We supply automated followspot and remote-camera systems to rental houses and theatre installers. We need a motorised pan-tilt head for a small camera, to sit among moving lights and run from the same desk.

1. Camera: a micro studio camera with a 7-14 mm zoom, 0.6 kg, 64 mm wide, 62 mm high and 159 mm long. The hood is 69 mm across, with the lens axis 33 mm above the camera's foot. Two 1/4-20 threads lie in line, 120 and 136 mm behind the hood tip. Other payloads weigh up to 1 kg.
2. Motion: 540° of pan, like the lights beside it. Tilt at least 40° up and down with this camera, and 80° each way with shorter ones after a workshop adjustment. Both axes do 90°/s, reached in 0.25 s. A lost position must never wreck camera or leads.
3. Size: at most 300 mm high without the camera. Everything turns inside a 300 mm circle. At most 5 kg with the camera, so that one rigger can lift it.
4. Mounting: it stands on a table or hangs from one M10 truss-clamp bolt entering 10 to 20 mm, with a separate safety bond. It survives a 100 N sideways push on the camera body.
5. Connections: 230 V by a switched, fused IEC C14 inlet, 40 W at most; DMX512 in and out on 3-pin XLR; two 75 ohm video lines on BNC; 12 V, 8 W to the camera. The address is set on the head.
6. Indoor use, IP20. Rental workshops must be able to change a lead with hand tools.
7. 300 a year, at a middle price: it competes on value, but must look finished on stage.
8. The maker is an ordinary equipment builder with machining, sheet metal and assembly. Its suppliers offer casting, moulding, printing, extrusion, circuit boards and finishing.

---

**What the camera asks of two axes**

Take everything that pans as 3 kg at 100 mm radius, which is more than it will be: 0.03 kg m². Reaching 90°/s in 0.25 s is 6.3 rad/s², so pan needs 0.19 N m plus friction and cable twist.

Tilt works against gravity. A 1 kg payload with its centre of gravity 15 mm off the axis needs 0.15 N m. The cradle adds at most 0.1 and acceleration about 0.04, so 0.29 N m in all.

The structural case is the 100 N push. At lens height, 255 mm above the table, it dwarfs the weight.

**A yoke with two arms, and the pan motor below**

A single arm would carry the camera as a cantilever, with two bearings, the drive and the leads all in one housing. I use a U-shaped yoke instead, with one bearing in each arm, the drive in the right arm and the leads in the left. The arms' inner faces are 120 mm apart.

The pan motor could ride in the yoke. With the belt chosen below, its axis lies 51.8 mm from the pan axis, so its 42.3 mm body would reach 73 mm, through an arm that starts at 60, or out of the yoke's front at 35. It therefore stands in the base and adds nothing to the moving mass.

The bridge between the arms is dished. The platform's ends swing on a radius of 77 mm and come down to 165 mm above the table, while the bridge's shoulders stand at 178. Its middle drops to 158, so the bare cradle passes and the arms stay at 271 mm.

**Belts instead of direct drive**

A motor on the pan axis would block the leads' way with its shaft. Toothed belts, HTD 3M and 9 mm wide, put both motors to one side.

- Pan: 16 to 64 teeth, with a 0.42 N m NEMA 17 stepper driven at 1.5 of its 1.7 A. That gives 0.42 × 1.5/1.7 × 4 = 1.48 N m, or 0.74 at half current.
- Tilt: 16 to 52 teeth, 0.26 × 3.25 = 0.85 N m, or 0.42 at half current.

Both motors turn at about 60 rpm or less, where a stepper still has nearly all its torque. The tilt motor is the 34 mm size, as a 40 mm body would hit the dish. At 0.8 A it gives off 3.1 W; at 1.3 A it would be (1.3/0.8)² × 3.1 = 8 W in a closed yoke. Full current is therefore kept for speeding up.

The pan wheel's top fills the round opening in the base covers with a 1.8 mm gap, and the belt runs underneath.

**Bearings that hold standing or hanging**

Two 6903 bearings stand 20 mm apart on a hollow shaft. The push puts 100 × 166/20 = 830 N on the lower and 930 N on the upper, against a static rating of about 2.5 kN. A locknut clamps the inner rings. A shoulder and a circlip hold the upper outer ring, so the head may hang. The lower one slides under a 45 N wave washer.

On tilt, the right bearing locates the cradle and the left hub floats by 0.6 mm.

**Leads without a slip ring**

Pan is limited, so video needs no rotating contacts. Seven leads go down the shaft's 12 mm bore and lie in three and a half loose turns in the tray, at 27 mm radius, ten times a video lead's diameter. The video leads are free for 775 mm, so 270° twists them by 350° a metre; I specify leads rated for 360. In the left arm they are free for 145 mm, which is 330° a metre at 48° of tilt.

**Stops on both axes**

One fixed pin cannot stop a turn and a half. A pin in the pan wheel pushes a loose dog, which swings between two rubber-sleeved posts and adds the missing travel.

On tilt, two screws in the wheel meet one buffer at 45° up and 49° down. Three further holes for each, 15° apart, suit shorter payloads. Encoders on the motors show lost steps, and a magnet and Hall switch on each axis give home.

**Sheet steel, turned aluminium, moulded skins**

At 300 a year, laser-cut and bent sheet needs no tooling. The tray, bridge and arms are 1.5 mm DC01 and the cradle sides 2 mm. The deck and platform are 3 mm 5052 aluminium. Threads in thin steel are self-clinching nuts. Nested pieces have 0.25 mm of play a side.

Shafts, housings, hubs and the two large wheels are turned from 6061-T6. The wheels are made here because they also carry stops, magnets and clamping faces.

The skins are moulded in PC-ABS V0. Folded covers would save the tools but lose the finished look. One base cover serves front and rear, and one arm cover both sides, so each tool makes 600 a year.

**Hanging from one bolt**

A lone M10 thread in 1.5 mm sheet would dish it. A closed steel nut is welded to the floor, and the clamp bears on a 6 mm aluminium plate that carries the moment to the floor's welded front and rear seams. The safety bond has its own M6 eye bolt in the rear wall.

**Power, boards and air**

An enclosed 24 V, 50 W supply sits on the floor. One board carries the DMX receiver, both drivers and the camera's 12 V converter, and comes out through the right side with display and buttons. Sockets fill the left side. A 40 mm fan blows in at the rear, and the air leaves by 18 slots in each cover. Floor, connector panel and deck are earthed; the yoke carries 24 V at most.

**Building it, and changing a lead**

Deck, yoke and cradle are built and wired on a stand. The finished leads go down the bare bores before slit bushes close round them. The head is then plugged in over the open tray and lowered. Changing a lead reverses this: base and yoke covers, display panel and platform off, four deck screws out, head lifted.

**Check against the brief**

- Camera fit: met. Two screws 16 mm apart share one slot, the 64 mm body stands between cradle sides 104 mm apart, and the hood clears the platform by 3 mm.
- Payload 1 kg: met by the drives, if the slot's 24 mm of travel brings its centre of gravity within 15 mm of the axis. There is no brake; without current an unbalanced one sinks onto its buffer.
- Pan 540°: met. Tilt 44° up and 48° down: met. The buffer is solid only about a degree before the camera could meet the bridge's metal, so the angles need checking on the first heads.
- Tilt 80° after adjustment: met in angle, 89° up and 93° down, but missed for the leads. They then twist by 640° a metre at the ends, beyond their rated 360, so this is for occasional reach, not constant tracking, and their life there is to be tested. Their free length must grow from 145 mm to 93/360 = 0.26 m; whether so long a loop fits in the left arm has to be worked out.
- 90°/s in 0.25 s: torque is ample; to be tested with the leads in.
- Stops: met for the drives' own steady force. It is 0.85/0.02 = 42 N on a tilt screw and 1.48/0.02 = 74 N on the pan pin, and bends their free 4 mm with under 130 N/mm², a fifth of the yield of 8.8 steel. A run into the buffers at full speed adds the energy of the moving mass, 0.04 J on pan, and is to be tested. On tilt this holds only as long as the screws are back in their first holes for this camera; in the others it can hit the bridge. They are no handle: 100 N down on the hood puts some 480 N on an M3 stop screw and can bend it. Against forgotten or bent screws six rubber pads lie on the bridge where this camera would land, as it would otherwise strike the bare edge of 1.5 mm sheet. They are 4 mm thick: the camera meets them at about 48° up and 53° down, past the 45° and 49° where the screws meet the buffer, and the bare cradle passes 5 mm above them. How they take a landing at full speed is to be tested.
- Height: met as delivered, 271 mm when level and 279 with the platform tilted to its stop; missed with the stops in their third or last holes, where the platform's end rises to about 307 or 315. A shorter platform would cost travel of the camera slot, so I ask the buyer: may it stand that high when set for short payloads? Turning circle: met, about 130 mm radius at the camera's rear leads.
- Mass: estimated at 3.7 to 4.3 kg with the camera; to be weighed.
- M10 bolt: met, with 20 mm of thread that starts 0.5 mm inside the plate's face. Safety bond: it has its eye bolt, but how the 1.5 mm wall holds it in a fall is to be tested. 100 N push: to be tested on the bolt, where I expect the head to rock by about 0.4°; standing loose, it tips at about 10 N. Each head therefore comes with a table clamp for its M10 thread, to be tested with the same 100 N.
- Connections and local address: met. The 12 V converter gives 1 A; the camera takes 0.67 and the 5 V electronics at most 0.2. 40 W: to be tested.
- IP20: to be tested at vents and sockets.
- Lead change: met with hand tools, as a bench job, because the leads run unbroken through the pan shaft. The three camera leads share a slit braided sleeve, closed by hand; a shrunk sheath would have to be cut off and a new one shrunk on with hot air. How well the sleeve keeps the leads clear of the power plug is to be tested.
- Price: not costed. The moulds are the item to watch.

The model that follows has neither the longer loop nor the table clamp yet, and I won't release it until both are in and the buyer has answered on the height.

design.py (build123d, millimetres) builds the pieces and their assembly, and ends with product, the parts list, where each made piece names the folder of its shop programs. Its other words: bodies: what moves as one, the first standing still; joins: how the copies of a body hold; joints: a tree, each at 0 in the pose drawn; holds_by: the pair that keeps a setting, or hand, or load; stops: copies that meet at the end of a range; couples: gears, screws, belts and cables; followers: pushed along until they touch; cables: drawn only; order: each copy with the way it comes from, and how far; show: about six seconds of the product at work; pushed: stays until it is moved on; in_place: wound, tied or threaded where it sits; yearly: how many are made in a year; spec: the ratings, loads, sizes and flows of such a product; drives: what moves each axis; tools: tool points with their payload; tolerances: datums, sizes and fits that matter, by piece. Part 1 of 4:

FILE: design.py
"""Motorised pan-tilt camera head: a base, a yoke that pans and a cradle that tilts."""
import functools
import math

from build123d import *


PAN_POSE = -44
PAN_TRAVEL, OVERRUN = 540, 3  # the buffers lie OVERRUN past each end
# The cradle swings 90 each way. Two stop screws in the tilt pulley meet one buffer; with the right arm's cover off, they are moved to suit the payload.
# In their first holes the buffer is solid before this camera meets the bridge's metal, which is at 51 up and 54.5 down from the worst places in its slot; the landing pads come at 48 and 53
TILT_STOPS, TILT_STOP_STEP, TILT_STOP_PLACES, TILT_OVERRUN = (-45, 49), 15, 4, 1
TILT_RANGE = [TILT_STOPS[0] + TILT_OVERRUN, TILT_STOPS[1] - TILT_OVERRUN]
TILT_Z = 241.5

# Sheet, mouldings and holes
SHEET, THICK_SHEET = 1.5, 2  # bent with an inside radius of one thickness
WALL, DRAFT, RIB_DRAFT, SHUT_OFF = 2.5, 1, 0.6, 3
M3, M3_CLEAR, M3_SINK, M3_TAP_DRILL = 3, 3.4, 5.5, 2.5
M4, M4_CLEAR, M4_TAP_DRILL = 4, 4.5, 3.3
CLINCH_HOLE, STUD_HOLE = 4.2, 4  # every M3 thread in thin sheet is a self-clinching nut
LEAD_IN = 0.4
NEST_PLAY = 0.25  # a side, where one bent piece goes into another; the laps are masked from the powder

# Tray
TRAY_X, TRAY_Y, TRAY_BOTTOM, TRAY_TOP = 69.5, 78, 8.5, 97.5
FLOOR_Z = 10  # the height of the feet
FLOOR_TOP = FLOOR_Z + SHEET
TAB_AT, TAB_W, NOTCH_W, NOTCH_RELIEF = 28, 12.8, 13, 2
FEET = [(x, y) for x in (-56, 56) for y in (-66, 66)]
PANEL_SCREW_X, PANEL_SCREW_Z, PANEL_FLANGE_X, PANEL_FLANGE_TOP = -59, (16, 43), -53, 72
RIG_L, RIG_W, RIG_END, RIG_T, RIG_RELIEF = 146, 56, (92, 12), 6, 8  # its wide ends are screwed on along the welded front and rear seams
RIG_SCREWS = [(x, y) for x in (-40, -16, 16, 40) for y in (-66.5, 66.5)]
RIG_THREAD, RIG_TAP_DRILL, RIG_PITCH, RIG_DEPTH = 10, 8.5, 1.5, 20  # the M10 bolt of a truss clamp may enter 10 to 20
CAP_D, CAP_FLANGE, CAP_FLANGE_T, CAP_SPIGOT_L, CAP_H = 15, 20, 3, 7, 18  # a closed steel nut for that bolt, which squeezes floor and plate against the clamp
EYE_AT, EYE_THREAD, EYE_HOLE, EYE_WASHER_T = (-28, 30), 6, 6.6, 2  # x, z: the safety bond hooks into an eye bolt outside the rear wall
WALL_SLOT, WALL_SLOT_AT = (2, 7), (51, 54.3)
WALL_WINDOW, WALL_WINDOW_Z = (76, 14), 66  # air ways behind the covers
MAINS_EARTH, FLOOR_EARTH, PANEL_EARTH, DECK_EARTH = (-52, 25), (-26, 30), (52, 58), (-52, 42)  # the inlet's earth has a stud of its own
MAINS_CLIP_AT = (-16, 48)

# The loom: the yoke's seven leads in one braided sleeve
LOOM_D, LOOM_LAY, LOOM_BEND = 8, 2.7, 27  # what moves is bent to ten times a video lead's diameter
COIL_AT, COIL_TURNS = (-42, 44), 3.5  # y, z: loose turns in the tray take up the pan's twist
LOOM_POST, LOOM_POST_Z = 30, 49

# Sockets, as (y, z) on the left face
D_HOLE, D_FLANGE, D_SCREWS = 24, (26, 31, 2.5), [(-9.5, 12), (9.5, -12)]  # D-size panel cut-out
SDI_OUT_AT, SDI_IN_AT, DMX_IN_AT, DMX_OUT_AT = (-53, 29), (-42, 74), (-23, 29), (7, 29)
INLET_AT, INLET_CUT, INLET_SCREW = (10, 70.5), (47.5, 27.5), 20  # IEC 60320 C14 with switch and fuse

# Supply, fan and control board
SUPPLY_AT, SUPPLY_SIZE, SUPPLY_HOLES, SUPPLY_THREAD = (38, -12.5), (99, 52, 30), (74, 40), 3.5  # narrow, beside the rigging bolt and the cable loop
FAN_X, FAN_Z, FAN_SIDE, FAN_T, FAN_PITCH, FAN_BORE = 44, 35, 40, 10, 32, 37.4
GRILLE_W, GRILLE_PITCH = 3, 5
BOARD_L, BOARD_W, BOARD_T, BOARD_Z, BOARD_GAP, BOARD_HOLE = 128, 43, 1.6, 64.5, 10, 3.2
BOARD_X = TRAY_X - BOARD_GAP  # its bare side, which carries display and buttons
BOARD_SCREWS = [(-59, 16.5), (59, 16.5), (-30, -16.5), (30, -16.5)]
BOARD_PLUGS = {"supply": (-56, -12), "camera": (-46, 16), "fan": (-36, 16), "pan home": (-24, 16), "tilt home": (-11, 16), "dmx": (14, 16), "pan motor": (30, 16), "tilt motor": (48, 16),
               "pan angle": (-17, -6.5), "tilt angle": (29, -9)}
DISPLAY_AT, DISPLAY_FACE, DISPLAY_PINS = (0, 4.5), (30, 14), 38
BUTTONS, BUTTON_HOLE = [(x, -14.5) for x in (-18, -6, 6, 18)], 4.5
HATCH_Y, HATCH_BOTTOM, HATCH_SCREW_Y, HATCH_SCREW_Z = 65, 42, (-55, 0, 55), 37  # the board comes out here, on the display panel

# Deck
DECK_Z, DECK_T, DECK_BEND, DECK_FLANGE_Z = 87, 3, 4, 72.5
DECK_LEFT, DECK_RIGHT = -67.7, 66  # its left edge backs the connector panel
DECK_TOP = DECK_Z + DECK_T
DECK_SCREW_X, DECK_SCREW_Z = 45, 77.5
DECK_TONGUE, DECK_RELIEF, NUT_NOTCH = 45, (51, 67.5), (12, 9)  # a tongue at each end rests in a notch of the wall; the rear one carries the pan motor
DECK_WINDOWS = [(46, 46, 26, 28), (-46, -16, 18, 52), (46, -16, 18, 52)]  # air ways
GROMMET_AT, GROMMET_HOLE = (-50, 56), 12

# Base covers
COVER_X, COVER_Y, COVER_BOTTOM, COVER_TOP, COVER_FRONT_DRAFT, COVER_CORNER, SEAM = 73, 82, 55.5, 116.5, 1.8, 3, 0.1
CROWN_TOP = (63, 55.7, 66.7, 69.5)  # the flat top: a corner's x and y, the side's x and the front's y at their middles
CROWN_LOW, CROWN_LOW_Z = (81, 103.5, 92, 84.5), 96  # the bevels, carried on down to this height
DISC_R, DISC_TOP_R, DISC_TOP, OPENING_R = 56.5, 54.3, 118.5, 32
CROWN_BLEND, EDGE_BLEND = 2, 1.5
VENTS, VENT_PITCH, VENT_W, VENT_END, VENT_MARGIN = 18, 6, 2.7, 78.4, 2.8
SIDE_WINDOW_Y, SIDE_WINDOW_TOP, SIDE_WINDOW_SPLAY, SIDE_WINDOW_R = 65, 98, 3, 4
COVER_SCREW_X, COVER_SCREW_Y, COVER_RECESS, COVER_BOSS, COVER_POST = 62.8, 19.6, 9.4, 14.6, 20
BADGE, BADGE_R, BADGE_T, BADGE_X, BADGE_Z = 31, 4, 0.5, -5, 76.5

# Belts and pulleys: HTD 3M, 9 wide
PITCH, BELT_W, BELT_BACK, BELT_LAND = 3, 9, 0.8, 0.38
BELT_TOOTH = [(0.36, 1.14), (0.74, 0.8), (0.9, 0.2), (1.05, 0)]
GROOVE_D, GROOVE_DEPTH, TIP_R = 1.9, 1.28, 0.3  # the round groove of ISO 13050 H3M
MOTOR_TEETH, PAN_TEETH, TILT_TEETH = 16, 64, 52
PAN_BELT_TEETH, TILT_BELT_TEETH = 78, 97
PINION_HUB, PINION_HUB_L, PINION_FLANGE, PINION_FLANGE_T, PINION_FACE = 12, 7, 18, 1.2, 10.3
PINION_MIDDLE = PINION_HUB_L + PINION_FLANGE_T + PINION_FACE / 2

# Motors: NEMA 17
MOTOR_SIDE, MOTOR_PITCH, MOTOR_PILOT, MOTOR_SHAFT, MOTOR_SHAFT_L, MOTOR_FLAT, MOTOR_FLAT_L, MOTOR_CORNER = 42.3, 31, 22, 5, 24, 2, 15, 4.5
PAN_MOTOR_L, TILT_MOTOR_L, PAN_MOTOR_TORQUE, TILT_MOTOR_TORQUE = 40, 34, 0.42, 0.26
PAN_MOTOR_AMPS, PAN_DRIVER_AMPS = 1.7, 1.5  # at most; the tilt motor gets its rated 1.3 A at most
ENCODER_D, ENCODER_L = 22, 8
TENSION = 3  # travel of the slots that tighten a belt, to 14 N in each run
SPACER_L = 5

# Bearings: 6903
BEARING_BORE, BEARING_D, BEARING_W = 17, 30, 7
JOURNAL, SLIDING_JOURNAL, BEARING_SEAT, SLIDING_SEAT = 17.01, 16.98, 29.98, 30.02  # about m5, f6, N7 and G7
INNER_SHOULDER, OUTER_SHOULDER, HOUSING_D, CABLE_BORE = 20.5, 26.5, 36, 12
CIRCLIP_GROOVE, CIRCLIP_SLOT, CIRCLIP_T = 31.4, 1.3, 1.2  # DIN 472
WAVE_OD, WAVE_ID, WAVE_T, WAVE_HIGH, WAVE_SHIM_T = 29.6, 24.7, 0.4, 1.5, 0.5  # 2.6 high when free: it presses with 45 N
PILOT_PLAY = 0.2

# Pan joint
PAN_PULLEY_Z, PAN_PULLEY_TOP, PAN_PULLEY_BORE, PAN_PULLEY_PRESS = 101, 118, 24, 0.04
PAN_HOUSING_TOP, PAN_HOUSING_FLANGE, PAN_HOUSING_FLANGE_T, PAN_HOUSING_SCREW_R = 96, 54, 6, 22.5
UPPER_BEARING_Z, LOWER_BEARING_Z = 86, 66  # a circlip locates the upper one; the lower outer ring slides, and a wave washer preloads both
WAVE_SEAT_Z = LOWER_BEARING_Z + BEARING_W + WAVE_HIGH + WAVE_SHIM_T
PAN_SPACER_L = UPPER_BEARING_Z - LOWER_BEARING_Z - BEARING_W
PAN_FLANGE, PAN_SCREW_R, PAN_SCREW_DEPTH, PAN_SPIGOT, SPIGOT_L = 42, 16.5, 10, 18, 1.3
SHAFT_END_Z, SHAFT_THREAD_L, SHAFT_THREAD_PITCH, RELIEF_W, RELIEF_D, SHIM_T = 58, 5.5, 1, 2, 15.4, 1  # M17 x 1 for a KM3 locknut
DOG_D, DOG_BORE, DOG_T, DOG_TAB, DOG_REACH, DOG_PLAY = 34, 20.9, 3, 8, 43, 0.5
PIN_D, PIN_SEAT, PIN_SLIDE, PIN_DRILL, PIN_L, PIN_DEPTH, STOP_PIN_R = 3, 2.98, 3.03, 2.8, 10, 6, 20
POST_R, POST_D, POST_L, POST_BUFFER_D, POST_WASHER_T = 39, 8, 10, 12, 1  # each rubber sleeve is shut in between the deck and a washer
LINER_BORE, LINER_L, LINER_FLANGE, LINER_FLANGE_T, SLIT = 10, 6, 15, 1, 3  # a slit bush, laid round the loom in each mouth of the pan shaft
LINER_BARB, LINER_GROOVE, LINER_GROOVE_AT, LINER_GROOVE_W, LINER_PLAY = 12.8, 13, 2, 2, 0.2  # its slit closes as it goes in, and its barb springs into a groove of the bore
DOG_SWING = PAN_TRAVEL / 2 + OVERRUN - 180 + math.degrees(math.asin((DOG_TAB + PIN_D) / 2 / STOP_PIN_R))
POST_ANGLE = DOG_SWING + math.degrees(math.asin((DOG_TAB + POST_BUFFER_D) / 2 / POST_R))

# Home sensors: each magnet turns its south pole to a Hall switch
MAGNET_D, MAGNET_T, MAGNET_SEAT = 4, 3, 4.1
PAN_MAGNET_R, PAN_SENSOR_ANGLE, TILT_MAGNET_R = 25, 127, 19.5
PAN_HOME = 265  # just short of a buffer, so that the search runs one way
# The pan mark also passes a turn earlier: the head creeps on at a third of its current, and the encoder tells whether the buffer follows.
# The tilt mark is at level, between the stops wherever they are set: the cradle creeps to both of them, and so learns its range and passes the mark.
SENSOR_NOSE, SENSOR_TAIL, SENSOR_W, SENSOR_SCREWS, SENSOR_PLUG, SENSOR_POST = 2.5, 34, 12, (13, 21), 29.5, 25

# Yoke
BRIDGE_Z, BRIDGE_X, BRIDGE_Y, BRIDGE_WEB_TOP = 124.5, 59.5, 33, 140
ARM_X, ARM_FLANGE, ARM_BOTTOM, ARM_FLANGE_TOP = 60, 15, 128, 243
ARM_Y = BRIDGE_Y - SHEET - NEST_PLAY
EAR_TOP, GUSSET = 176, (44, 161)  # the bridge's ends rise to hold the arms
ARM_SCREW_W, ARM_SCREW_Z = 9, (133.5, 170.5)
FACE_X, FACE_TOP, FACE_NOTCH = 59.8, 178.3, (18, 37, 158)
FACE_LOW_SCREW, FACE_HIGH_SCREW, FACE_MID_Z = (40.3, 133.6), (50.2, 171), 150.5
DISH_DROP, DISH_TAB_L, DISH_MID_TAB, DISH_END_TAB, RELIEF = 0.7, 12, 13.5, 42, 1.5
LANDING_PAD, LANDING_SHIFT, LANDING_SHOULDER_X = (20, 12, 4), 2.5, 48.5  # rubber along the dish's edges, where this camera lands if the stop screws are forgotten
MOTOR_WINDOW = (43.6, 175.5)
PLATE_SCREW_Y, PLATE_SCREW_Z, PLATE_EAR, PLATE_Y = 25, (143, 162), 10, 28.2
BRIDGE_CLIP_AT, BRIDGE_POST, LEAD_CLIP_AT, CLIP_D, CLIP_T, CLIP_W, CLIP_REACH = (-31, 11), 20, (-26, -12), 6, 1.2, 10, 11

# Arm covers: u across the arm, v up, w outward from the arm's inner face
SHELL_U, SHELL_W, SHELL_BOTTOM, SHELL_TOP = 36, 34, 124, 271
SHELL_SHOULDER = [(33.3, 267), (26.3, SHELL_TOP)]
SHELL_SIDE_TOP, SHELL_ROUND = 262, 1
SHELL_TOP_BEVEL = [(23, SHELL_TOP), (SHELL_W, 255.5)]  # w, v
SHELL_FOOT_FACET = [(35.5, SHELL_BOTTOM, 20.5), (35.5, 141, 27.5), (16.5, SHELL_BOTTOM, SHELL_W)]
SHELL_EDGE_BEVELS = [([(21.5, 266), (32.3, 236), (36.5, 212)], 23), ([(36.5, 203), (32.6, 170), (22.5, 120)], 38)]  # the curve on the outer face, the slope
GROOVE_SINK = 1.2
SHELL_GROOVES = [[(22.6, 228.3), (21, 232.3)], [(15.2, 218.7), (13.6, 222.7)], [(2.4, 128), (2.7, 175.5), (9, 175.5), (10.4, 178), (9, 211)]]  # half outlines
SHELL_SCREW_W, SHELL_SCREW_Z, SHELL_RIB, SHELL_RIB_AT = 8, (152.5, 232.5), 1.1, 3.5

# Tilt joint, along w
HUB_D, HUB_FACE, HUB_BACK, HUB_SCREW_R, HUB_SPIGOT, HUB_SPIGOT_L = 40, -6, -0.7, 16.3, 19.2, 1.5
TILT_HOUSING_FLANGE, TILT_HOUSING_FLANGE_T, TILT_HOUSING_SPIGOT, TILT_HOUSING_END, TILT_HOUSING_SCREW_R = 52, 5, 34, 11.3, 22.3
TILT_HOUSING_SCREWS = (90, 220, 320)  # it fits one way only, with its buffer at the bottom
TILT_PULLEY_W, TILT_PULLEY_T, TILT_PULLEY_SCREW_R, TILT_PULLEY_SCREWS, HUB_SCREW_DEPTH = 11.8, 10, 5.2, (0, 110, 250), 8  # a dowel in the fourth place clocks it
DRIVE_HUB_END, CABLE_HUB_END, END_FLOAT = 11.4, 10, 0.6
SPIGOT_SEAT, CABLE_BUSH_L = 17.02, 8
BUFFER_R, BUFFER_D, BUFFER_L = 21.5, 6, 4.5  # shut in between housing and pulley
BUFFER_W = SHEET + TILT_HOUSING_FLANGE_T  # its pin is pressed in with a depth sleeve, flush with the buffer's end, whatever the pin's length
BUFFER_LEAD = math.degrees(math.acos((STOP_PIN_R**2 + BUFFER_R**2 - ((M3 + BUFFER_D) / 2) ** 2) / (2 * STOP_PIN_R * BUFFER_R)))

# Cradle
EAR_Y, EAR_R, EAR_Z, EAR_HOLE = 17.5, 7.8, 260.2, 4.5
SIDE_X, SIDE_FOOT_X = ARM_X + HUB_FACE, 35
PLATFORM_Z, PLATFORM_T, PLATFORM_OUTLINE = 214.5, 3, [(45.6, 38.3), (12, 72)]  # its rear half
PLATFORM_SCREWS = [(x, y) for x in (-40, 40) for y in (-14, 14)]
SLIDE, SLOT_W = (-9.5, 14.5), 6.6  # two 1/4-20 UNC camera screws of ISO 1222 stand in line in one slot, which keys the camera
PAD_SIZE, PAD_Y, PAD_T, PAD_SLOT = (36, 52), 39, 5, 10  # a hard riser: a lens of 75 clears the platform
PAD_SCREWS = [(-11.5, 24), (11.5, 24), (-11.5, 56), (11.5, 56)]
SEAT_Z = PLATFORM_Z + PLATFORM_T + PAD_T

# Payload
CAMERA_X, CAMERA_TOP, CAMERA_FRONT, CAMERA_SEAM, CAMERA_REAR, TOP_THREAD_Y = 32, 284, 28, 44, 72.5, 37.5
CAMERA_SCREW_Y = (34, 50)
SLOT_ENDS = [y + slide for y, slide in zip(CAMERA_SCREW_Y, SLIDE)]
LENS_Z, LENS_MOUNT_Y, HOOD_R, HOOD_TIP, BARREL_R = 255.2, 1, 34.3, -86, 30.5
VIDEO_PLUGS, POWER_PLUG, SOUND_JACK = [(65, 249), (65, 236)], (36.5, 249), (67, 260)  # y, z
BAY_FRONT, BAY_TOP, MICROPHONES = 53, 276.5, [(-14, 278.3), (14, 278.3)]
MOUNT_R, MOUNT_RING = 28, 3
VIDEO_PLUG_L, VIDEO_BOOT_L, VIDEO_PLUG_LEANS = 17, 22, (60, 50)
QUARTER_INCH = 6.35
BAYONET, BAYONET_LUGS, BAYONET_LIP, BAYONET_L = 38, 42, 2.5, 4
GLASS_R, GLASS_RIM, GLASS_CROWN = 21, 64, 71
MARKER_L, MARKER_LEAN = 13, 18
SHEATH_D, SHEATH_BORE, SHEATH_BENDS = 7, 6, (11, 17)
SHEATH_WAY = [(HUB_SPIGOT_L - SIDE_X - CABLE_BUSH_L, 0, TILT_Z), (-43.5, 0, TILT_Z), (-37, 0, 269), (-37, 34, 269)]  # from the cable hub's bush, over the power plug

LOW = (Align.CENTER, Align.CENTER, Align.MIN)
HIGH = (Align.CENTER, Align.CENTER, Align.MAX)
SIDES = (-1, 1)


def tan(degrees):
    return math.tan(math.radians(degrees))


def polar(r, degrees):
    return r * math.cos(math.radians(degrees)), r * math.sin(math.radians(degrees))


def facing(point, normal):
    """A place on a face, with z pointing out of it."""
    return Plane(origin=point, z_dir=normal).location


def mirrored(half):
    """A closed outline from its right half, given from the bottom up."""
    return [*half, *[(-x, y) for x, y in reversed(half)]]


def folded(middle, thick=SHEET, bend=None):
    """The section of a bent sheet about its middle line; bend is the inside radius."""
    with BuildSketch() as section:
        with BuildLine():
            FilletPolyline(*middle, radius=(bend or thick) + thick / 2)
        trace(line_width=thick)
    return section.sketch


def turned(outline, lead_ins=(), size=LEAD_IN):
    """A body about z from its half section (diameter, z); the corners listed get a lead-in chamfer."""
    with BuildPart() as body:
        with BuildSketch(Plane.XZ) as half:
            Polygon(*[(d / 2, z) for d, z in outline], align=None)
            for k in lead_ins:
                chamfer(half.vertices().sort_by_distance((outline[k][0] / 2, outline[k][1], 0))[0], size)
        revolve(axis=Axis.Z)
    return body.part


def tool_room(d, core):
    return max(3 * (d - core), 1)


def blind_hole(d, core, depth):
    """A tapped or reamed hole down from z = 0, with room for the tool under it."""
    end = depth + tool_room(d, core)
    return turned([(0, 0), (d, 0), (d, -depth), (core, -depth), (core, -end), (0, -end - core / 2 / tan(59))])


def pitch_radius(teeth):
    return teeth * PITCH / (2 * math.pi)


def belt_centres(belt_teeth, wheel_teeth):
    """The distance between wheel and motor at which the belt is taut."""
    big, small, centres = pitch_radius(wheel_teeth), pitch_radius(MOTOR_TEETH), belt_teeth * PITCH / 2
    for _ in range(30):
        lean = math.asin((big - small) / centres)
        centres = (belt_teeth * PITCH - big * (math.pi + 2 * lean) - small * (math.pi - 2 * lean)) / (2 * math.cos(lean))
    return centres


PAN_MOTOR_Y = belt_centres(PAN_BELT_TEETH, PAN_TEETH)
TILT_MOTOR_Z = TILT_Z - belt_centres(TILT_BELT_TEETH, TILT_TEETH)
MOTOR_SCREWS = [(x * MOTOR_PITCH / 2, y * MOTOR_PITCH / 2) for x in SIDES for y in SIDES]
PAN_HOUSING_SCREWS = [polar(PAN_HOUSING_SCREW_R, 90 * k) for k in range(4)]
PAN_SCREWS = [polar(PAN_SCREW_R, 45 + 90 * k) for k in range(4)]
STOP_POSTS = [polar(POST_R, -90 + s * POST_ANGLE) for s in SIDES]
PAN_SENSOR_SCREWS = [polar(PAN_MAGNET_R + r, PAN_SENSOR_ANGLE) for r in SENSOR_SCREWS]
TILT_SENSOR_SCREWS = [(0, TILT_Z - TILT_MAGNET_R - r) for r in SENSOR_SCREWS]
COVER_SCREWS = [(x * COVER_SCREW_X, y * COVER_SCREW_Y) for x in SIDES for y in SIDES]
SUPPLY_SCREWS = [(SUPPLY_AT[0] + x * SUPPLY_HOLES[1] / 2, SUPPLY_AT[1] + y * SUPPLY_HOLES[0] / 2) for x in SIDES for y in SIDES]
FAN_SCREWS = [(FAN_X + s * FAN_PITCH / 2, FAN_Z - s * FAN_PITCH / 2) for s in SIDES]  # across corners, clear of the board
PLATE_SCREWS = [(s * PLATE_SCREW_Y, z) for s in SIDES for z in PLATE_SCREW_Z]
FACE_LOW_SCREWS = [(s * FACE_LOW_SCREW[0], FACE_LOW_SCREW[1]) for s in SIDES]
FACE_HIGH_SCREWS = [(0, FACE_MID_Z), *[(s * FACE_HIGH_SCREW[0], FACE_HIGH_SCREW[1]) for s in SIDES]]
ARM_NUTS = [*[(v, ARM_SCREW_W) for v in ARM_SCREW_Z], *[(v, SHELL_SCREW_W) for v in SHELL_SCREW_Z]]
HUB_HOLES = [polar(HUB_SCREW_R, 90 * k) for k in range(4)]
SIDE_SCREWS = [HUB_HOLES[k] for k in (0, 2, 3)]  # the top one lies between the ears
TILT_HOUSING_HOLES = [polar(TILT_HOUSING_SCREW_R, a) for a in TILT_HOUSING_SCREWS]
PAN_MAGNET_AT, TILT_MAGNET_AT = polar(PAN_MAGNET_R, PAN_SENSOR_ANGLE - PAN_HOME), (0, -TILT_MAGNET_R)
D_SOCKETS = [SDI_OUT_AT, SDI_IN_AT, DMX_IN_AT, DMX_OUT_AT]

LEFT_FACE = Plane(origin=(-TRAY_X, 0, 0), x_dir=(0, -1, 0), z_dir=(-1, 0, 0))
BOARD_PLANE = Plane(origin=(BOARD_X, 0, BOARD_Z), x_dir=(0, -1, 0), z_dir=(-1, 0, 0))
SOCKET_SCREWS = [(-y + u, z + v) for y, z in D_SOCKETS for u, v in D_SCREWS]
INLET_SCREWS = [(-INLET_AT[0], INLET_AT[1] + s * INLET_SCREW) for s in SIDES]
PANEL_SCREWS = [facing((PANEL_SCREW_X, s * TRAY_Y, z), (0, s, 0)) for s in SIDES for z in PANEL_SCREW_Z]
DECK_SCREWS = [facing((x * DECK_SCREW_X, s * TRAY_Y, DECK_SCREW_Z), (0, s, 0)) for s in SIDES for x in SIDES]
BOARD_PANEL_SCREWS = [facing((TRAY_X + SHEET, -u, BOARD_Z + v), (1, 0, 0)) for u, v in BOARD_SCREWS]
LOOM_POST_SCREW = facing((-TRAY_X, COIL_AT[0] - LOOM_BEND + CLIP_REACH, LOOM_POST_Z), (-1, 0, 0))
BRIDGE_POST_SCREW = facing((*BRIDGE_CLIP_AT, BRIDGE_Z), (0, 0, -1))
HATCH_SCREWS = [facing((TRAY_X + SHEET, y, HATCH_SCREW_Z), (1, 0, 0)) for y in HATCH_SCREW_Y]
COVER_POST_SCREWS = [facing((x, y, DECK_Z), (0, 0, -1)) for x, y in COVER_SCREWS]
ARM_SCREWS = [facing((x * (ARM_X + ARM_SCREW_W), s * BRIDGE_Y, z), (0, s, 0)) for x in SIDES for s in SIDES for z in ARM_SCREW_Z]
HOUSING_SCREWS = [facing((u, TILT_Z + v, 0), (0, 0, -1)) for u, v in TILT_HOUSING_HOLES]


# ---------------------------------------------------------------- Base


def make_floor_plate():
    inner_x, inner_y = TRAY_X - SHEET, TRAY_Y - SHEET
    with BuildPart() as floor:
        with BuildSketch() as outline:
            Rectangle(2 * inner_x - PILOT_PLAY, 2 * inner_y - PILOT_PLAY)
            chamfer(outline.vertices(), 2 * SHEET)
            with Locations((-TAB_AT, 0), (TAB_AT, 0)):
                Rectangle(TAB_W, 2 * TRAY_Y)
            with Locations((inner_x, -TAB_AT), (inner_x, TAB_AT)):
                Rectangle(2 * SHEET, TAB_W)
        extrude(amount=SHEET)
        Hole((CAP_D + PILOT_PLAY) / 2)
        with Locations(*FEET, MAINS_CLIP_AT):
            Hole(CLINCH_HOLE / 2)
        with Locations(*SUPPLY_SCREWS):
            Hole(M3_CLEAR / 2)
        with Locations(MAINS_EARTH, FLOOR_EARTH):
            Hole(STUD_HOLE / 2)
        with Locations(*RIG_SCREWS):
            Hole(M4_CLEAR / 2)
    return floor.part


def make_tray_wall():
    x, y = TRAY_X - SHEET / 2, TRAY_Y - SHEET / 2
    with BuildPart() as wall:
        with BuildSketch(Plane.XY.offset(TRAY_BOTTOM)):
            add(folded([(-TRAY_X, -y), (x, -y), (x, y), (-TRAY_X, y)]))
        extrude(amount=DECK_TOP - TRAY_BOTTOM, dir=(0, 0, 1))
        with BuildSketch(mode=Mode.PRIVATE) as notches:  # for the floor's tabs
            with Locations((-TAB_AT, FLOOR_TOP), (TAB_AT, FLOOR_TOP)):
                Rectangle(NOTCH_W, 2 * FLOOR_TOP, align=(Align.CENTER, Align.MAX))
                with GridLocations(NOTCH_W - NOTCH_RELIEF, 0, 2, 1):
                    Circle(NOTCH_RELIEF / 2)
        extrude(Plane.XZ * notches.sketch, amount=TRAY_Y, both=True, mode=Mode.SUBTRACT)
        extrude(Plane.YZ * notches.sketch, amount=TRAY_X, dir=(1, 0, 0), mode=Mode.SUBTRACT)
        with BuildSketch(Plane.XZ):  # fan grille
            for k in range(-3, 4):
                with Locations((FAN_X, FAN_Z + k * GRILLE_PITCH)):
                    SlotOverall(round(2 * math.sqrt((FAN_BORE / 2 - 1) ** 2 - (k * GRILLE_PITCH) ** 2)), GRILLE_W)
            with Locations(*FAN_SCREWS):
                Circle(M3_CLEAR / 2)
            with Locations(EYE_AT):
                Circle(EYE_HOLE / 2)
        extrude(amount=-TRAY_Y, mode=Mode.SUBTRACT)
        with BuildSketch(Plane.XZ):
            with Locations(*[(s * WALL_SLOT_AT[0], WALL_SLOT_AT[1]) for s in SIDES]):
                SlotOverall(WALL_SLOT[1], WALL_SLOT[0], rotation=90)
        extrude(amount=TRAY_Y, mode=Mode.SUBTRACT)
        with BuildSketch(Plane.XZ):
            with Locations((0, WALL_WINDOW_Z)):
                RectangleRounded(*WALL_WINDOW, 5)
            seat = DECK_TONGUE / 2 + NEST_PLAY  # straight notches, which carry the deck
            Polygon(*mirrored([(seat, DECK_Z), (seat, DECK_TOP), (seat + 2, TRAY_TOP)]), align=None)
        extrude(amount=TRAY_Y, both=True, mode=Mode.SUBTRACT)
        with BuildSketch(Plane.YZ.offset(TRAY_X)):  # hatch
            with Locations((0, HATCH_BOTTOM)):
                RectangleRounded(2 * HATCH_Y, TRAY_TOP, 1, align=(Align.CENTER, Align.MIN))
            with Locations(*[(y, HATCH_SCREW_Z) for y in HATCH_SCREW_Y]):
                Circle(CLINCH_HOLE / 2)
        extrude(amount=-SHEET, mode=Mode.SUBTRACT)
        with Locations(*PANEL_SCREWS, *DECK_SCREWS):
            CounterSinkHole(M3_CLEAR / 2, M3_SINK / 2, SHEET, 90)
    return wall.part


def make_display_panel():  # it fills the covers' right window and laps over the hatch
    gap = SIDE_WINDOW_TOP - TRAY_TOP
    foot = SIDE_WINDOW_Y + SIDE_WINDOW_SPLAY - gap
    with BuildPart() as panel:
        with BuildSketch(Plane.YZ.offset(TRAY_X)) as outline:
            Polygon(*mirrored([(foot, 2 * HATCH_SCREW_Z - HATCH_BOTTOM), (foot, COVER_BOTTOM - 1), (SIDE_WINDOW_Y - gap, TRAY_TOP)]), align=None)
            fillet(outline.vertices().group_by(Axis.Y)[0] + outline.vertices().group_by(Axis.Y)[-1], SIDE_WINDOW_R)
        extrude(amount=SHEET)
        with BuildSketch(BOARD_PLANE):
            with Locations(DISPLAY_AT):
                Rectangle(DISPLAY_FACE[0] + 1, DISPLAY_FACE[1] + 1)
            with Locations(*BUTTONS):
                Circle(BUTTON_HOLE / 2)
        extrude(amount=-BOARD_GAP - SHEET, mode=Mode.SUBTRACT)
        with Locations(*BOARD_PANEL_SCREWS, *HATCH_SCREWS):
            CounterSinkHole(M3_CLEAR / 2, M3_SINK / 2, SHEET, 90)
    return panel.part


def make_connector_panel():
    x, y = -TRAY_X + SHEET / 2, TRAY_Y - 1.5 * SHEET - NEST_PLAY
    flange_bottom = FLOOR_TOP + 0.3
    with BuildPart() as panel:
        with BuildSketch(Plane.XY.offset(flange_bottom)):
            add(folded([(PANEL_FLANGE_X, -y), (x, -y), (x, y), (PANEL_FLANGE_X, y)]))
        extrude(amount=PANEL_FLANGE_TOP - flange_bottom, dir=(0, 0, 1))
        with BuildSketch(LEFT_FACE):
            with Locations((0, TRAY_BOTTOM)):
                Rectangle(2 * (y - 2 * SHEET), TRAY_TOP - TRAY_BOTTOM, align=(Align.CENTER, Align.MIN))
        extrude(amount=-SHEET)
        with BuildSketch(LEFT_FACE):
            with Locations(*[(-y, z) for y, z in D_SOCKETS]):
                Circle(D_HOLE / 2)
            with Locations((-INLET_AT[0], INLET_AT[1])):
                RectangleRounded(*INLET_CUT, 2)
            with Locations(*SOCKET_SCREWS, *INLET_SCREWS):
                Circle(M3_CLEAR / 2)
            with Locations((-PANEL_EARTH[0], PANEL_EARTH[1])):
                Circle(STUD_HOLE / 2)
        extrude(amount=-SHEET, mode=Mode.SUBTRACT)
        with Locations(*PANEL_SCREWS):
            Hole(CLINCH_HOLE / 2, 2 * SHEET + NEST_PLAY)
        with Locations(LOOM_POST_SCREW):
            CounterSinkHole(M3_CLEAR / 2, M3_SINK / 2, SHEET, 90)
    return panel.part


def make_deck():
    y, z = TRAY_Y - SHEET - NEST_PLAY - DECK_T / 2, DECK_Z + DECK_T / 2
    with BuildPart() as deck:
        with BuildSketch(Plane.YZ.offset(DECK_LEFT)):
            add(folded([(-y, DECK_FLANGE_Z), (-y, z), (y, z), (y, DECK_FLANGE_Z)], DECK_T, DECK_BEND))
        extrude(amount=DECK_RIGHT - DECK_LEFT, dir=(1, 0, 0))
        with Locations(*[Rot(0, 0, turn) * Pos(0, DECK_RELIEF[1], DECK_TOP) for turn in (0, 180)]):
            Box(DECK_RELIEF[0], TRAY_Y, DECK_TOP, align=(Align.CENTER, Align.MIN, Align.MAX), mode=Mode.SUBTRACT)
            Box(DECK_TONGUE, TRAY_Y - DECK_RELIEF[1], DECK_T, align=(Align.CENTER, Align.MIN, Align.MAX))
        with BuildSketch(Plane.XY.offset(DECK_Z)):
            Circle((HOUSING_D + PILOT_PLAY) / 2)
            with Locations(*PAN_HOUSING_SCREWS):
                Circle(M4_CLEAR / 2)
            with Locations((0, PAN_MOTOR_Y)):
                SlotCenterToCenter(TENSION, MOTOR_PILOT + PILOT_PLAY, rotation=90)
                with Locations(*MOTOR_SCREWS):
                    SlotCenterToCenter(TENSION, M3_CLEAR, rotation=90)
            with Locations(*PAN_SENSOR_SCREWS):
                Circle(M3 / 2)
            with Locations(DECK_EARTH, *STOP_POSTS):
                Circle(STUD_HOLE / 2)
            with Locations(GROMMET_AT):
                Circle(GROMMET_HOLE / 2)
            with Locations(*[(-TRAY_X, -u) for u, v in SOCKET_SCREWS + INLET_SCREWS if v > DECK_Z - M3]):
                RectangleRounded(*NUT_NOTCH, 1.5)
            for wx, wy, length, width in DECK_WINDOWS:
                with Locations((wx, wy)):
                    RectangleRounded(length, width, 4)
        extrude(amount=DECK_T, mode=Mode.SUBTRACT)
        with Locations(*DECK_SCREWS):
            Hole(M3 / 2, SHEET + NEST_PLAY + DECK_T)
        with Locations(*COVER_POST_SCREWS):
            CounterSinkHole(M3_CLEAR / 2, M3_SINK / 2, DECK_T, 90)
    return deck.part


def make_rigging_plate():
    waist, end, flare = RIG_W / 2, RIG_END[0] / 2, RIG_L / 2 - RIG_END[1]
    quarter = [(waist, flare - (end - waist)), (end, flare), (end, RIG_L / 2)]
    with BuildPart() as plate:
        with BuildSketch() as outline:
            Polygon(*mirrored([*[(x, -y) for x, y in reversed(quarter)], *quarter]), align=None)
            fillet(outline.vertices(), 4)
        extrude(amount=RIG_T)
        Hole((CAP_D + PILOT_PLAY) / 2)
        with Locations(*RIG_SCREWS):
            Hole(M4 / 2)
        with Locations(*[(x, y) for x, y in SUPPLY_SCREWS if x < waist], MAINS_CLIP_AT):  # room for what stands out under the floor
            Hole(RIG_RELIEF / 2)
    return plate.part


def make_bolt_cap():  # z = 0 is the flange that stands on the floor
    mouth, end = -CAP_SPIGOT_L, RIG_DEPTH - CAP_SPIGOT_L
    floor = end + 2 * RIG_PITCH
    return turned([(RIG_THREAD, mouth), (CAP_D, mouth), (CAP_D, 0), (CAP_FLANGE, 0), (CAP_FLANGE, CAP_FLANGE_T), (CAP_D, CAP_FLANGE_T), (CAP_D, CAP_H), (0, CAP_H),
                   (0, floor), (RIG_TAP_DRILL, floor), (RIG_TAP_DRILL, end), (RIG_THREAD, end)], (0, 1, 4, 6))


def crown_outline(sizes, inset):
    corner_x, corner_y, side, front = (size - inset for size in sizes)
    with BuildSketch() as outline:
        with BuildLine():
            for s in SIDES:
                ThreePointArc((-corner_x, s * corner_y), (0, s * front), (corner_x, s * corner_y))
                ThreePointArc((s * corner_x, -corner_y), (s * side, 0), (s * corner_x, corner_y))
        make_face()
    return outline.sketch


@functools.cache
def base_cover_body(inset=0.0):
    """Both covers as one solid; with an inset, the room that lies so far under their skin."""
    bottom = COVER_BOTTOM - inset
    with BuildPart() as crown:
        loft([Pos(0, 0, z - inset) * crown_outline(sizes, 0.45 * inset) for z, sizes in ((CROWN_LOW_Z, CROWN_LOW), (COVER_TOP, CROWN_TOP))], ruled=True)
        with Locations((0, 0, CROWN_LOW_Z - inset)):
            Box(4 * COVER_X, 4 * COVER_Y, CROWN_LOW_Z, align=HIGH)
    with BuildPart() as body:
        for z in (bottom, DISC_TOP):
            with BuildSketch(Plane.XY.offset(z)):
                rise = z - COVER_BOTTOM
                RectangleRounded(2 * (COVER_X - inset - rise * tan(DRAFT)), 2 * (COVER_Y - inset - rise * tan(COVER_FRONT_DRAFT)), max(COVER_CORNER - inset, 1))
        loft(ruled=True)
        add(crown.part, mode=Mode.INTERSECT)
        fillet([e for e in body.edges() if e.bounding_box().max.Z > COVER_TOP - inset - 0.01], 1 if inset else CROWN_BLEND)
        if not inset:  # the shoulder, where the bevels meet the walls
            walls = [f for f in body.faces() if abs(f.normal_at().Z) < 0.1]
            fillet([e for f in walls for e in f.edges() if e.bounding_box().min.Z > CROWN_LOW_Z], EDGE_BLEND)
        with Locations((0, 0, COVER_TOP - inset)):
            Cone(DISC_R - 0.45 * inset, DISC_TOP_R - 0.45 * inset, DISC_TOP - COVER_TOP, align=LOW)
        if not inset:
            fillet(body.edges().sort_by(Axis.Z)[-1], EDGE_BLEND)
    return body.part


BOSS_Z = DECK_TOP + COVER_POST


def base_cover_room():
    """The hollow under the covers, round their screw bosses."""
    with BuildPart() as room:
        add(base_cover_body(WALL))
        rise, lean = SIDE_WINDOW_TOP - COVER_BOTTOM, tan(SHUT_OFF)
        with BuildSketch(Plane.XY.offset(COVER_BOTTOM - WALL)):  # above the windows the walls lean in further, where the mould's halves meet
            Rectangle(*[2 * (half - WALL - rise * tan(draft) + (rise + WALL) * lean) for half, draft in ((COVER_X, DRAFT), (COVER_Y, COVER_FRONT_DRAFT))])
        extrude(amount=DISC_TOP - COVER_BOTTOM + WALL, taper=SHUT_OFF, mode=Mode.INTERSECT)
        with Locations(*[(x, y, BOSS_Z) for x, y in COVER_SCREWS]):
            Cone(COVER_BOSS / 2, COVER_BOSS / 2 + 0.3, COVER_TOP - BOSS_Z, align=LOW, mode=Mode.SUBTRACT)
    return room.part


def side_window():
    """For the sockets and the display."""
    with BuildSketch(Plane.YZ) as window:
        Polygon(*mirrored([(SIDE_WINDOW_Y + SIDE_WINDOW_SPLAY, COVER_BOTTOM - 1), (SIDE_WINDOW_Y, SIDE_WINDOW_TOP)]), align=None)
        fillet(window.vertices().group_by(Axis.Y)[-1], SIDE_WINDOW_R)
    return window.sketch


def make_base_cover():
    """The front half; the rear half is the same moulding."""
    corner_x, corner_y, _, front = CROWN_TOP
    edge_r = (corner_x**2 + (front - corner_y) ** 2) / (2 * (front - corner_y))
    with BuildPart() as cover:
        add(base_cover_body())
        add(base_cover_room(), mode=Mode.SUBTRACT)
        split(bisect_by=Plane(origin=(0, -SEAM, SIDE_WINDOW_TOP), z_dir=(0, -1, -tan(DRAFT / 2))))
        extrude(side_window(), amount=COVER_X + 1, both=True, mode=Mode.SUBTRACT)
        with Locations((0, 0, COVER_TOP - WALL - 1)):
            Cone(OPENING_R, OPENING_R + 0.2, DISC_TOP - COVER_TOP + WALL + 1, align=LOW, mode=Mode.SUBTRACT)
        with BuildSketch(Plane.XY.offset(SIDE_WINDOW_TOP + 2)):  # vents, which follow the curved edge of the top
            for k in range(VENTS):
                x = (k - (VENTS - 1) / 2) * VENT_PITCH
                start = front - edge_r + math.sqrt(edge_r**2 - x**2) + VENT_MARGIN
                with Locations((x, -(start + VENT_END) / 2)):
                    RectangleRounded(VENT_W, VENT_END - start, 0.6)
        extrude(amount=COVER_TOP - SIDE_WINDOW_TOP, taper=-DRAFT, mode=Mode.SUBTRACT)
        with Locations(*[(x, y, BOSS_Z + WALL) for x, y in COVER_SCREWS if y < 0]):
            Cone(COVER_RECESS / 2 - 0.2, COVER_RECESS / 2, COVER_TOP - BOSS_Z - WALL, align=LOW, mode=Mode.SUBTRACT)
            Hole(M3_CLEAR / 2 + 0.2, WALL + 1)
    return cover.part


def make_badge():
    with BuildPart() as badge:
        with BuildSketch():
            RectangleRounded(BADGE, BADGE, BADGE_R)
        extrude(amount=BADGE_T)
    return badge.part


# ---------------------------------------------------------------- Pan joint


def groove_centres(teeth):
    """How far from a wheel's axis the middles of its grooves and of its tip radii lie, and the angle between them."""
    tips = pitch_radius(teeth) - BELT_LAND
    groove, tip, apart = tips - GROOVE_DEPTH + GROOVE_D / 2, tips - TIP_R, GROOVE_D / 2 + TIP_R
    return groove, tip, math.degrees(math.acos((groove**2 + tip**2 - apart**2) / (2 * groove * tip)))


def grooves(teeth):
    """The tooth gaps of an HTD 3M wheel, with a tooth on +x."""
    groove, tip, angle = groove_centres(teeth)
    middle = Vector(groove, 0)
    flanks = [middle + (Vector(polar(tip, s * angle)) - middle).normalized() * GROOVE_D / 2 for s in SIDES]
    crests, beyond = ([polar(tip + TIP_R + out, s * angle) for s in SIDES] for out in (0, 1))
    with BuildSketch() as gap:
        with BuildLine():
            RadiusArc(crests[0], flanks[0], -TIP_R)
            ThreePointArc(flanks[0], (groove - GROOVE_D / 2, 0), flanks[1])
            RadiusArc(flanks[1], crests[1], -TIP_R)
            Polyline(crests[1], beyond[1], beyond[0], crests[0])
        make_face()
    with BuildSketch() as gaps:
        with PolarLocations(0, teeth, start_angle=180 / teeth):
            add(gap.sketch)
    return gaps.sketch


CIRCLIP_Z = UPPER_BEARING_Z + BEARING_W
PAN_HOUSING_OUTLINE = [
    (BEARING_SEAT, PAN_HOUSING_TOP), (HOUSING_D, PAN_HOUSING_TOP), (HOUSING_D, DECK_Z), (PAN_HOUSING_FLANGE, DECK_Z), (PAN_HOUSING_FLANGE, DECK_Z - PAN_HOUSING_FLANGE_T),
    (HOUSING_D, DECK_Z - PAN_HOUSING_FLANGE_T), (HOUSING_D, LOWER_BEARING_Z), (SLIDING_SEAT, LOWER_BEARING_Z), (SLIDING_SEAT, WAVE_SEAT_Z), (OUTER_SHOULDER, WAVE_SEAT_Z),
    (OUTER_SHOULDER, UPPER_BEARING_Z), (BEARING_SEAT, UPPER_BEARING_Z), (BEARING_SEAT, CIRCLIP_Z), (CIRCLIP_GROOVE, CIRCLIP_Z), (CIRCLIP_GROOVE, CIRCLIP_Z + CIRCLIP_SLOT), (BEARING_SEAT, CIRCLIP_Z + CIRCLIP_SLOT)]


def make_pan_housing():  # z = 0 is the face that seats under the deck
    with BuildPart() as housing:
        add(turned([(d, z - DECK_Z) for d, z in PAN_HOUSING_OUTLINE], (0, 1, 3, 4, 6, 7)))
        with Locations(*PAN_HOUSING_SCREWS):
            Hole(M4 / 2)
    return housing.part


LINER_GROOVES = (SHAFT_END_Z - BRIDGE_Z + LINER_GROOVE_AT, SPIGOT_L - LINER_GROOVE_AT - LINER_GROOVE_W)  # their lower walls

def make_pan_shaft():  # z = 0 is the face that carries the bridge
    seat, dog = PAN_PULLEY_BORE + PAN_PULLEY_PRESS, PAN_HOUSING_TOP + DOG_T + DOG_PLAY
    shoulder, relief = UPPER_BEARING_Z + BEARING_W, SHAFT_END_Z + SHAFT_THREAD_L
    outline = [(CABLE_BORE, BRIDGE_Z + SPIGOT_L), (PAN_SPIGOT, BRIDGE_Z + SPIGOT_L), (PAN_SPIGOT, BRIDGE_Z), (PAN_FLANGE, BRIDGE_Z), (PAN_FLANGE, PAN_PULLEY_TOP),
               (seat, PAN_PULLEY_TOP), (seat, dog), (INNER_SHOULDER, dog), (INNER_SHOULDER, shoulder), (JOURNAL, shoulder), (JOURNAL, relief + RELIEF_W),
               (RELIEF_D, relief + RELIEF_W), (RELIEF_D, relief), (BEARING_BORE, relief), (BEARING_BORE, SHAFT_END_Z), (CABLE_BORE, SHAFT_END_Z)]
    with BuildPart() as shaft:
        add(turned([(d, z - BRIDGE_Z) for d, z in outline], (0, 1, 3, 4, 6, 14, 15)))
        with Locations(*[(0, 0, z) for z in LINER_GROOVES]):
            Cylinder(LINER_GROOVE / 2, LINER_GROOVE_W, align=LOW, mode=Mode.SUBTRACT)
        with Locations(*PAN_SCREWS):
            Hole(M4_CLEAR / 2)
    return shaft.part


def make_pan_spacer():
    bore = BEARING_BORE + PILOT_PLAY
    return turned([(bore, 0), (INNER_SHOULDER, 0), (INNER_SHOULDER, PAN_SPACER_L), (bore, PAN_SPACER_L)], (0, 3), 0.3)


def pan_pulley_blank(outside):
    height = PAN_PULLEY_TOP - PAN_PULLEY_Z
    return turned([(PAN_PULLEY_BORE, 0), (outside, 0), (outside, height), (PAN_PULLEY_BORE, height)], (0, 3))


def make_pan_pulley():
    height = PAN_PULLEY_TOP - PAN_PULLEY_Z
    with BuildPart() as pulley:
        add(pan_pulley_blank(2 * (pitch_radius(PAN_TEETH) - BELT_LAND)))
        extrude(grooves(PAN_TEETH), amount=height, dir=(0, 0, 1), mode=Mode.SUBTRACT)
        with Locations(*[(x, y, height) for x, y in PAN_SCREWS]):
            add(blind_hole(M4, M4_TAP_DRILL, PAN_SCREW_DEPTH), mode=Mode.SUBTRACT)
        with Locations(facing((0, STOP_PIN_R, 0), (0, 0, -1))):
            add(blind_hole(PIN_SEAT, PIN_DRILL, PIN_DEPTH), mode=Mode.SUBTRACT)
        with Locations(facing((*PAN_MAGNET_AT, 0), (0, 0, -1))):
            Hole(MAGNET_SEAT / 2, MAGNET_T)
    return pulley.part


def make_stop_dog():
    with BuildPart() as dog:
        with BuildSketch():
            Circle(DOG_D / 2)
            RectangleRounded(DOG_TAB, DOG_REACH, 1, align=(Align.CENTER, Align.MAX))
            Circle(DOG_BORE / 2, mode=Mode.SUBTRACT)
        extrude(amount=DOG_T)
    return dog.part


def make_motor_shim():  # it lowers the pan motor, so that the flat of its shaft lies under the whole set screw
    with BuildPart() as shim:
        with BuildSketch() as outline:
            Rectangle(MOTOR_SIDE, MOTOR_SIDE)
            chamfer(outline.vertices(), MOTOR_CORNER)
        extrude(amount=SHEET)
        Hole((MOTOR_PILOT + PILOT_PLAY) / 2)
        with Locations(*MOTOR_SCREWS):
            Hole(M3_CLEAR / 2)
    return shim.part


# ---------------------------------------------------------------- Yoke


def make_bridge():
    y, z, end = BRIDGE_Y - SHEET / 2, BRIDGE_Z + SHEET / 2, ARM_X + ARM_FLANGE
    with BuildPart() as bridge:
        with BuildSketch(Plane.YZ):
            add(folded([(-y, EAR_TOP), (-y, z), (y, z), (y, EAR_TOP)]))
        extrude(amount=end, both=True)
        with BuildSketch(Plane.XZ):
            Polygon(*mirrored([(BRIDGE_X, BRIDGE_Z - 1), (BRIDGE_X, ARM_BOTTOM + 1), (end, ARM_BOTTOM + 1), (end, EAR_TOP), (ARM_X + 1, EAR_TOP), (ARM_X + 1, GUSSET[1]), (GUSSET[0], BRIDGE_WEB_TOP)]), align=None)
        extrude(amount=BRIDGE_Y + 1, both=True, mode=Mode.INTERSECT)
        with BuildSketch(Plane.XZ):
            with Locations(*FACE_LOW_SCREWS):
                Circle(CLINCH_HOLE / 2)
            with Locations(*[(s * (ARM_X + SHELL_SCREW_W), SHELL_SCREW_Z[0]) for s in SIDES]):
                Circle(M4_CLEAR / 2)
        extrude(amount=BRIDGE_Y, both=True, mode=Mode.SUBTRACT)
        with BuildSketch(Plane.XY.offset(BRIDGE_Z)):
            Circle((PAN_SPIGOT + PILOT_PLAY) / 2)
            with Locations(*PAN_SCREWS):
                Circle(M4_CLEAR / 2)
            with Locations(LEAD_CLIP_AT):
                Circle(CLINCH_HOLE / 2)
        extrude(amount=SHEET, mode=Mode.SUBTRACT)
        with Locations(*ARM_SCREWS, BRIDGE_POST_SCREW):
            CounterSinkHole(M3_CLEAR / 2, M3_SINK / 2, SHEET, 90)
    return bridge.part


def shell_outline(inset=0.0, foot=SHELL_BOTTOM):
    with BuildSketch() as outline:
        Polygon(*mirrored([(SHELL_U, foot), (SHELL_U, SHELL_SIDE_TOP), *SHELL_SHOULDER]), align=None)
        if inset:
            offset(amount=-inset, kind=Kind.INTERSECTION)
    return outline.sketch


def make_arm():
    u, w, gap = ARM_Y - SHEET / 2, SHEET / 2, WALL + 0.4
    with BuildPart() as arm:
        with BuildSketch(Plane.XZ.offset(-ARM_BOTTOM)):
            add(folded([(-u, ARM_FLANGE), (-u, w), (u, w), (u, ARM_FLANGE)]))
        extrude(amount=ARM_FLANGE_TOP - ARM_BOTTOM, dir=(0, 1, 0))
        with BuildSketch():  # the top fills the cover's opening
            add(shell_outline(gap, ARM_FLANGE_TOP + RELIEF - gap))
            with Locations((0, ARM_FLANGE_TOP)):
                Rectangle(2 * (ARM_Y - 2.5 * SHEET), 4 * RELIEF)
        extrude(amount=SHEET, dir=(0, 0, 1))
        with BuildSketch():
            with Locations((0, TILT_Z)):
                Circle((TILT_HOUSING_SPIGOT + PILOT_PLAY) / 2)
            with Locations((0, TILT_Z - BUFFER_R)):  # room for the stop pin's tail, behind the cradle's side
                Circle(M4_CLEAR / 2)
            with Locations((0, MOTOR_WINDOW[1])):  # for the tilt motor on the right, for the cables on the left
                RectangleRounded(MOTOR_WINDOW[0], MOTOR_WINDOW[1], 3, align=(Align.CENTER, Align.MAX))
            with Locations(*PLATE_SCREWS):
                Circle(M3_CLEAR / 2)
        extrude(amount=SHEET, mode=Mode.SUBTRACT)
        with BuildSketch(Plane.YZ):
            with Locations(*ARM_NUTS):
                Circle(CLINCH_HOLE / 2)
        extrude(amount=ARM_Y, both=True, mode=Mode.SUBTRACT)
        with Locations(*HOUSING_SCREWS, *[facing((*at, 0), (0, 0, -1)) for at in TILT_SENSOR_SCREWS]):
            CounterSinkHole(M3_CLEAR / 2, M3_SINK / 2, SHEET, 90)
    return arm.part


def make_face_plate():
    floor_x, ridge_x, floor_z = FACE_NOTCH
    with BuildPart() as plate:
        with BuildSketch():
            Polygon(*mirrored([(FACE_X, BRIDGE_Z), (FACE_X, FACE_TOP), (ridge_x, FACE_TOP), (floor_x, floor_z)]), align=None)
        extrude(amount=-SHEET)
        with Locations(*FACE_LOW_SCREWS, *FACE_HIGH_SCREWS):
            CounterSinkHole(M3_CLEAR / 2, M3_SINK / 2, counter_sink_angle=90)
    return plate.part


def make_bridge_top():
    floor_x, ridge_x, floor_z = FACE_NOTCH
    low, high, y = floor_z - DISH_DROP - SHEET / 2, FACE_TOP - DISH_DROP - SHEET / 2, BRIDGE_Y - SHEET / 2
    tabs = [(-DISH_MID_TAB, DISH_MID_TAB, low), (DISH_END_TAB, BRIDGE_X, high), (-BRIDGE_X, -DISH_END_TAB, high)]
    with BuildPart() as top:
        with BuildSketch(Plane.XZ):
            add(folded([(-BRIDGE_X, high), (-ridge_x, high), (-floor_x, low), (floor_x, low), (ridge_x, high), (BRIDGE_X, high)]))
        extrude(amount=BRIDGE_Y - PILOT_PLAY, both=True)
        for start, end, z in tabs:  # folded down to take the face plates' screws, with a relief wherever the edge runs on beside them
            with Locations(*[((start + end) / 2, s * BRIDGE_Y, z) for s in SIDES]):
                Box(end - start + 2 * RELIEF, 5 * SHEET, 2 * SHEET, mode=Mode.SUBTRACT)
            with BuildSketch(Plane.YZ.offset(start)):
                add(folded([(-y, z - DISH_TAB_L), (-y, z), (y, z), (y, z - DISH_TAB_L)]))
            extrude(amount=end - start, dir=(1, 0, 0))
        with BuildSketch(Plane.XZ):
            with Locations(*FACE_HIGH_SCREWS):
                Circle(CLINCH_HOLE / 2)
        extrude(amount=BRIDGE_Y, both=True, mode=Mode.SUBTRACT)
    return top.part


@functools.cache
def arm_cover_body(inset=0.0):
    """The faceted outside of an arm cover; with an inset, the room that lies so far under it."""
    (bevel_w, bevel_v), (face_w, face_v) = SHELL_TOP_BEVEL
    with BuildPart() as body:
        loft([Pos(0, 0, w) * shell_outline(inset + w * tan(DRAFT)) for w in (-inset, SHELL_W - inset)], ruled=True)
        split(bisect_by=Plane(origin=(0, bevel_v, bevel_w), z_dir=(0, bevel_w - face_w, face_v - bevel_v)).offset(inset))
        for s in SIDES:
            a, b, c = (Vector(s * u, v, w) for u, v, w in SHELL_FOOT_FACET)
            split(bisect_by=Plane(origin=a, z_dir=(c - a).cross(b - a) * s).offset(inset))
            for curve, slope in SHELL_EDGE_BEVELS:
                down = Vector(s * math.cos(math.radians(slope)), 0, -math.sin(math.radians(slope)))
                inward = Vector(s * down.Z, 0, -abs(down.X)) * inset
                start, middle, end = (Vector(s * u, v, SHELL_W) + inward - down * 3 for u, v in curve)
                with BuildLine(mode=Mode.PRIVATE) as edge:
                    ThreePointArc(start, middle, end)
                    Polyline(end, (s * 2 * SHELL_U, end.Y, end.Z), (s * 2 * SHELL_U, start.Y, start.Z), start)
                extrude(Face(edge.wire()), amount=SHELL_U, dir=down, mode=Mode.SUBTRACT)
        fillet([e for e in body.edges() if e.bounding_box().max.Z > 0.01], SHELL_ROUND)
    return body.part


def arm_cover_room():
    """The hollow under an arm cover, between its ribs."""
    with BuildPart() as ribs:  # they bear on the frame beside each screw
        with BuildSketch():
            for v, seat in zip(SHELL_SCREW_Z, (BRIDGE_Y, ARM_Y)):
                depth = SHELL_U - seat - ARM_FLANGE * tan(RIB_DRAFT)
                with Locations((0, v)):
                    with GridLocations(2 * SHELL_U - depth, 2 * SHELL_RIB_AT, 2, 2):
                        Rectangle(depth, SHELL_RIB)
        extrude(amount=SHELL_W, taper=-RIB_DRAFT)
    return arm_cover_body(WALL) - ribs.part


def arm_cover_blank():
    """The cover as moulded, before its screw holes are drilled."""
    with BuildPart() as cover:
        add(arm_cover_body())
        add(arm_cover_room(), mode=Mode.SUBTRACT)
        with BuildSketch(Plane.XY.offset(SHELL_W)) as marks:
            for half in SHELL_GROOVES:
                Polygon(*mirrored(half), align=None)
            fillet(marks.vertices(), 0.8)
        extrude(amount=-GROOVE_SINK, mode=Mode.SUBTRACT)
    return cover.part


def make_arm_cover():
    with BuildPart() as cover:
        add(arm_cover_blank())
        with BuildSketch(Plane.YZ):
            with Locations(*[(v, SHELL_SCREW_W) for v in SHELL_SCREW_Z]):
                Circle(M4 / 2)
        extrude(amount=SHELL_U, both=True, mode=Mode.SUBTRACT)
    return cover.part


# ---------------------------------------------------------------- Tilt joint: z = 0 is the arm's inner face

BEARING_END = SHEET + BEARING_W
TILT_HOUSING_OUTLINE = [
    (OUTER_SHOULDER, SHEET - SPIGOT_L), (TILT_HOUSING_SPIGOT, SHEET - SPIGOT_L), (TILT_HOUSING_SPIGOT, SHEET), (TILT_HOUSING_FLANGE, SHEET),
    (TILT_HOUSING_FLANGE, SHEET + TILT_HOUSING_FLANGE_T), (HOUSING_D, SHEET + TILT_HOUSING_FLANGE_T), (HOUSING_D, TILT_HOUSING_END), (BEARING_SEAT, TILT_HOUSING_END),
    (BEARING_SEAT, BEARING_END + CIRCLIP_SLOT), (CIRCLIP_GROOVE, BEARING_END + CIRCLIP_SLOT), (CIRCLIP_GROOVE, BEARING_END), (BEARING_SEAT, BEARING_END), (BEARING_SEAT, SHEET), (OUTER_SHOULDER, SHEET)]
BUFFER_AT, DOWEL_AT = (0, -BUFFER_R), (-TILT_PULLEY_SCREW_R, 0)
STOP_HOLES = [polar(STOP_PIN_R, -90 - stop - s * (BUFFER_LEAD + k * TILT_STOP_STEP)) for k in range(TILT_STOP_PLACES) for s, stop in zip(SIDES, TILT_STOPS)]
PULLEY_SCREWS = [polar(TILT_PULLEY_SCREW_R, a) for a in TILT_PULLEY_SCREWS]


def make_tilt_housing():
    with BuildPart() as housing:
        add(turned(TILT_HOUSING_OUTLINE, (1, 3, 4, 6, 7)))
        with Locations(*TILT_HOUSING_HOLES):
            Hole(M3 / 2)
        with Locations(BUFFER_AT):
            Hole(PIN_SEAT / 2)
    return housing.part
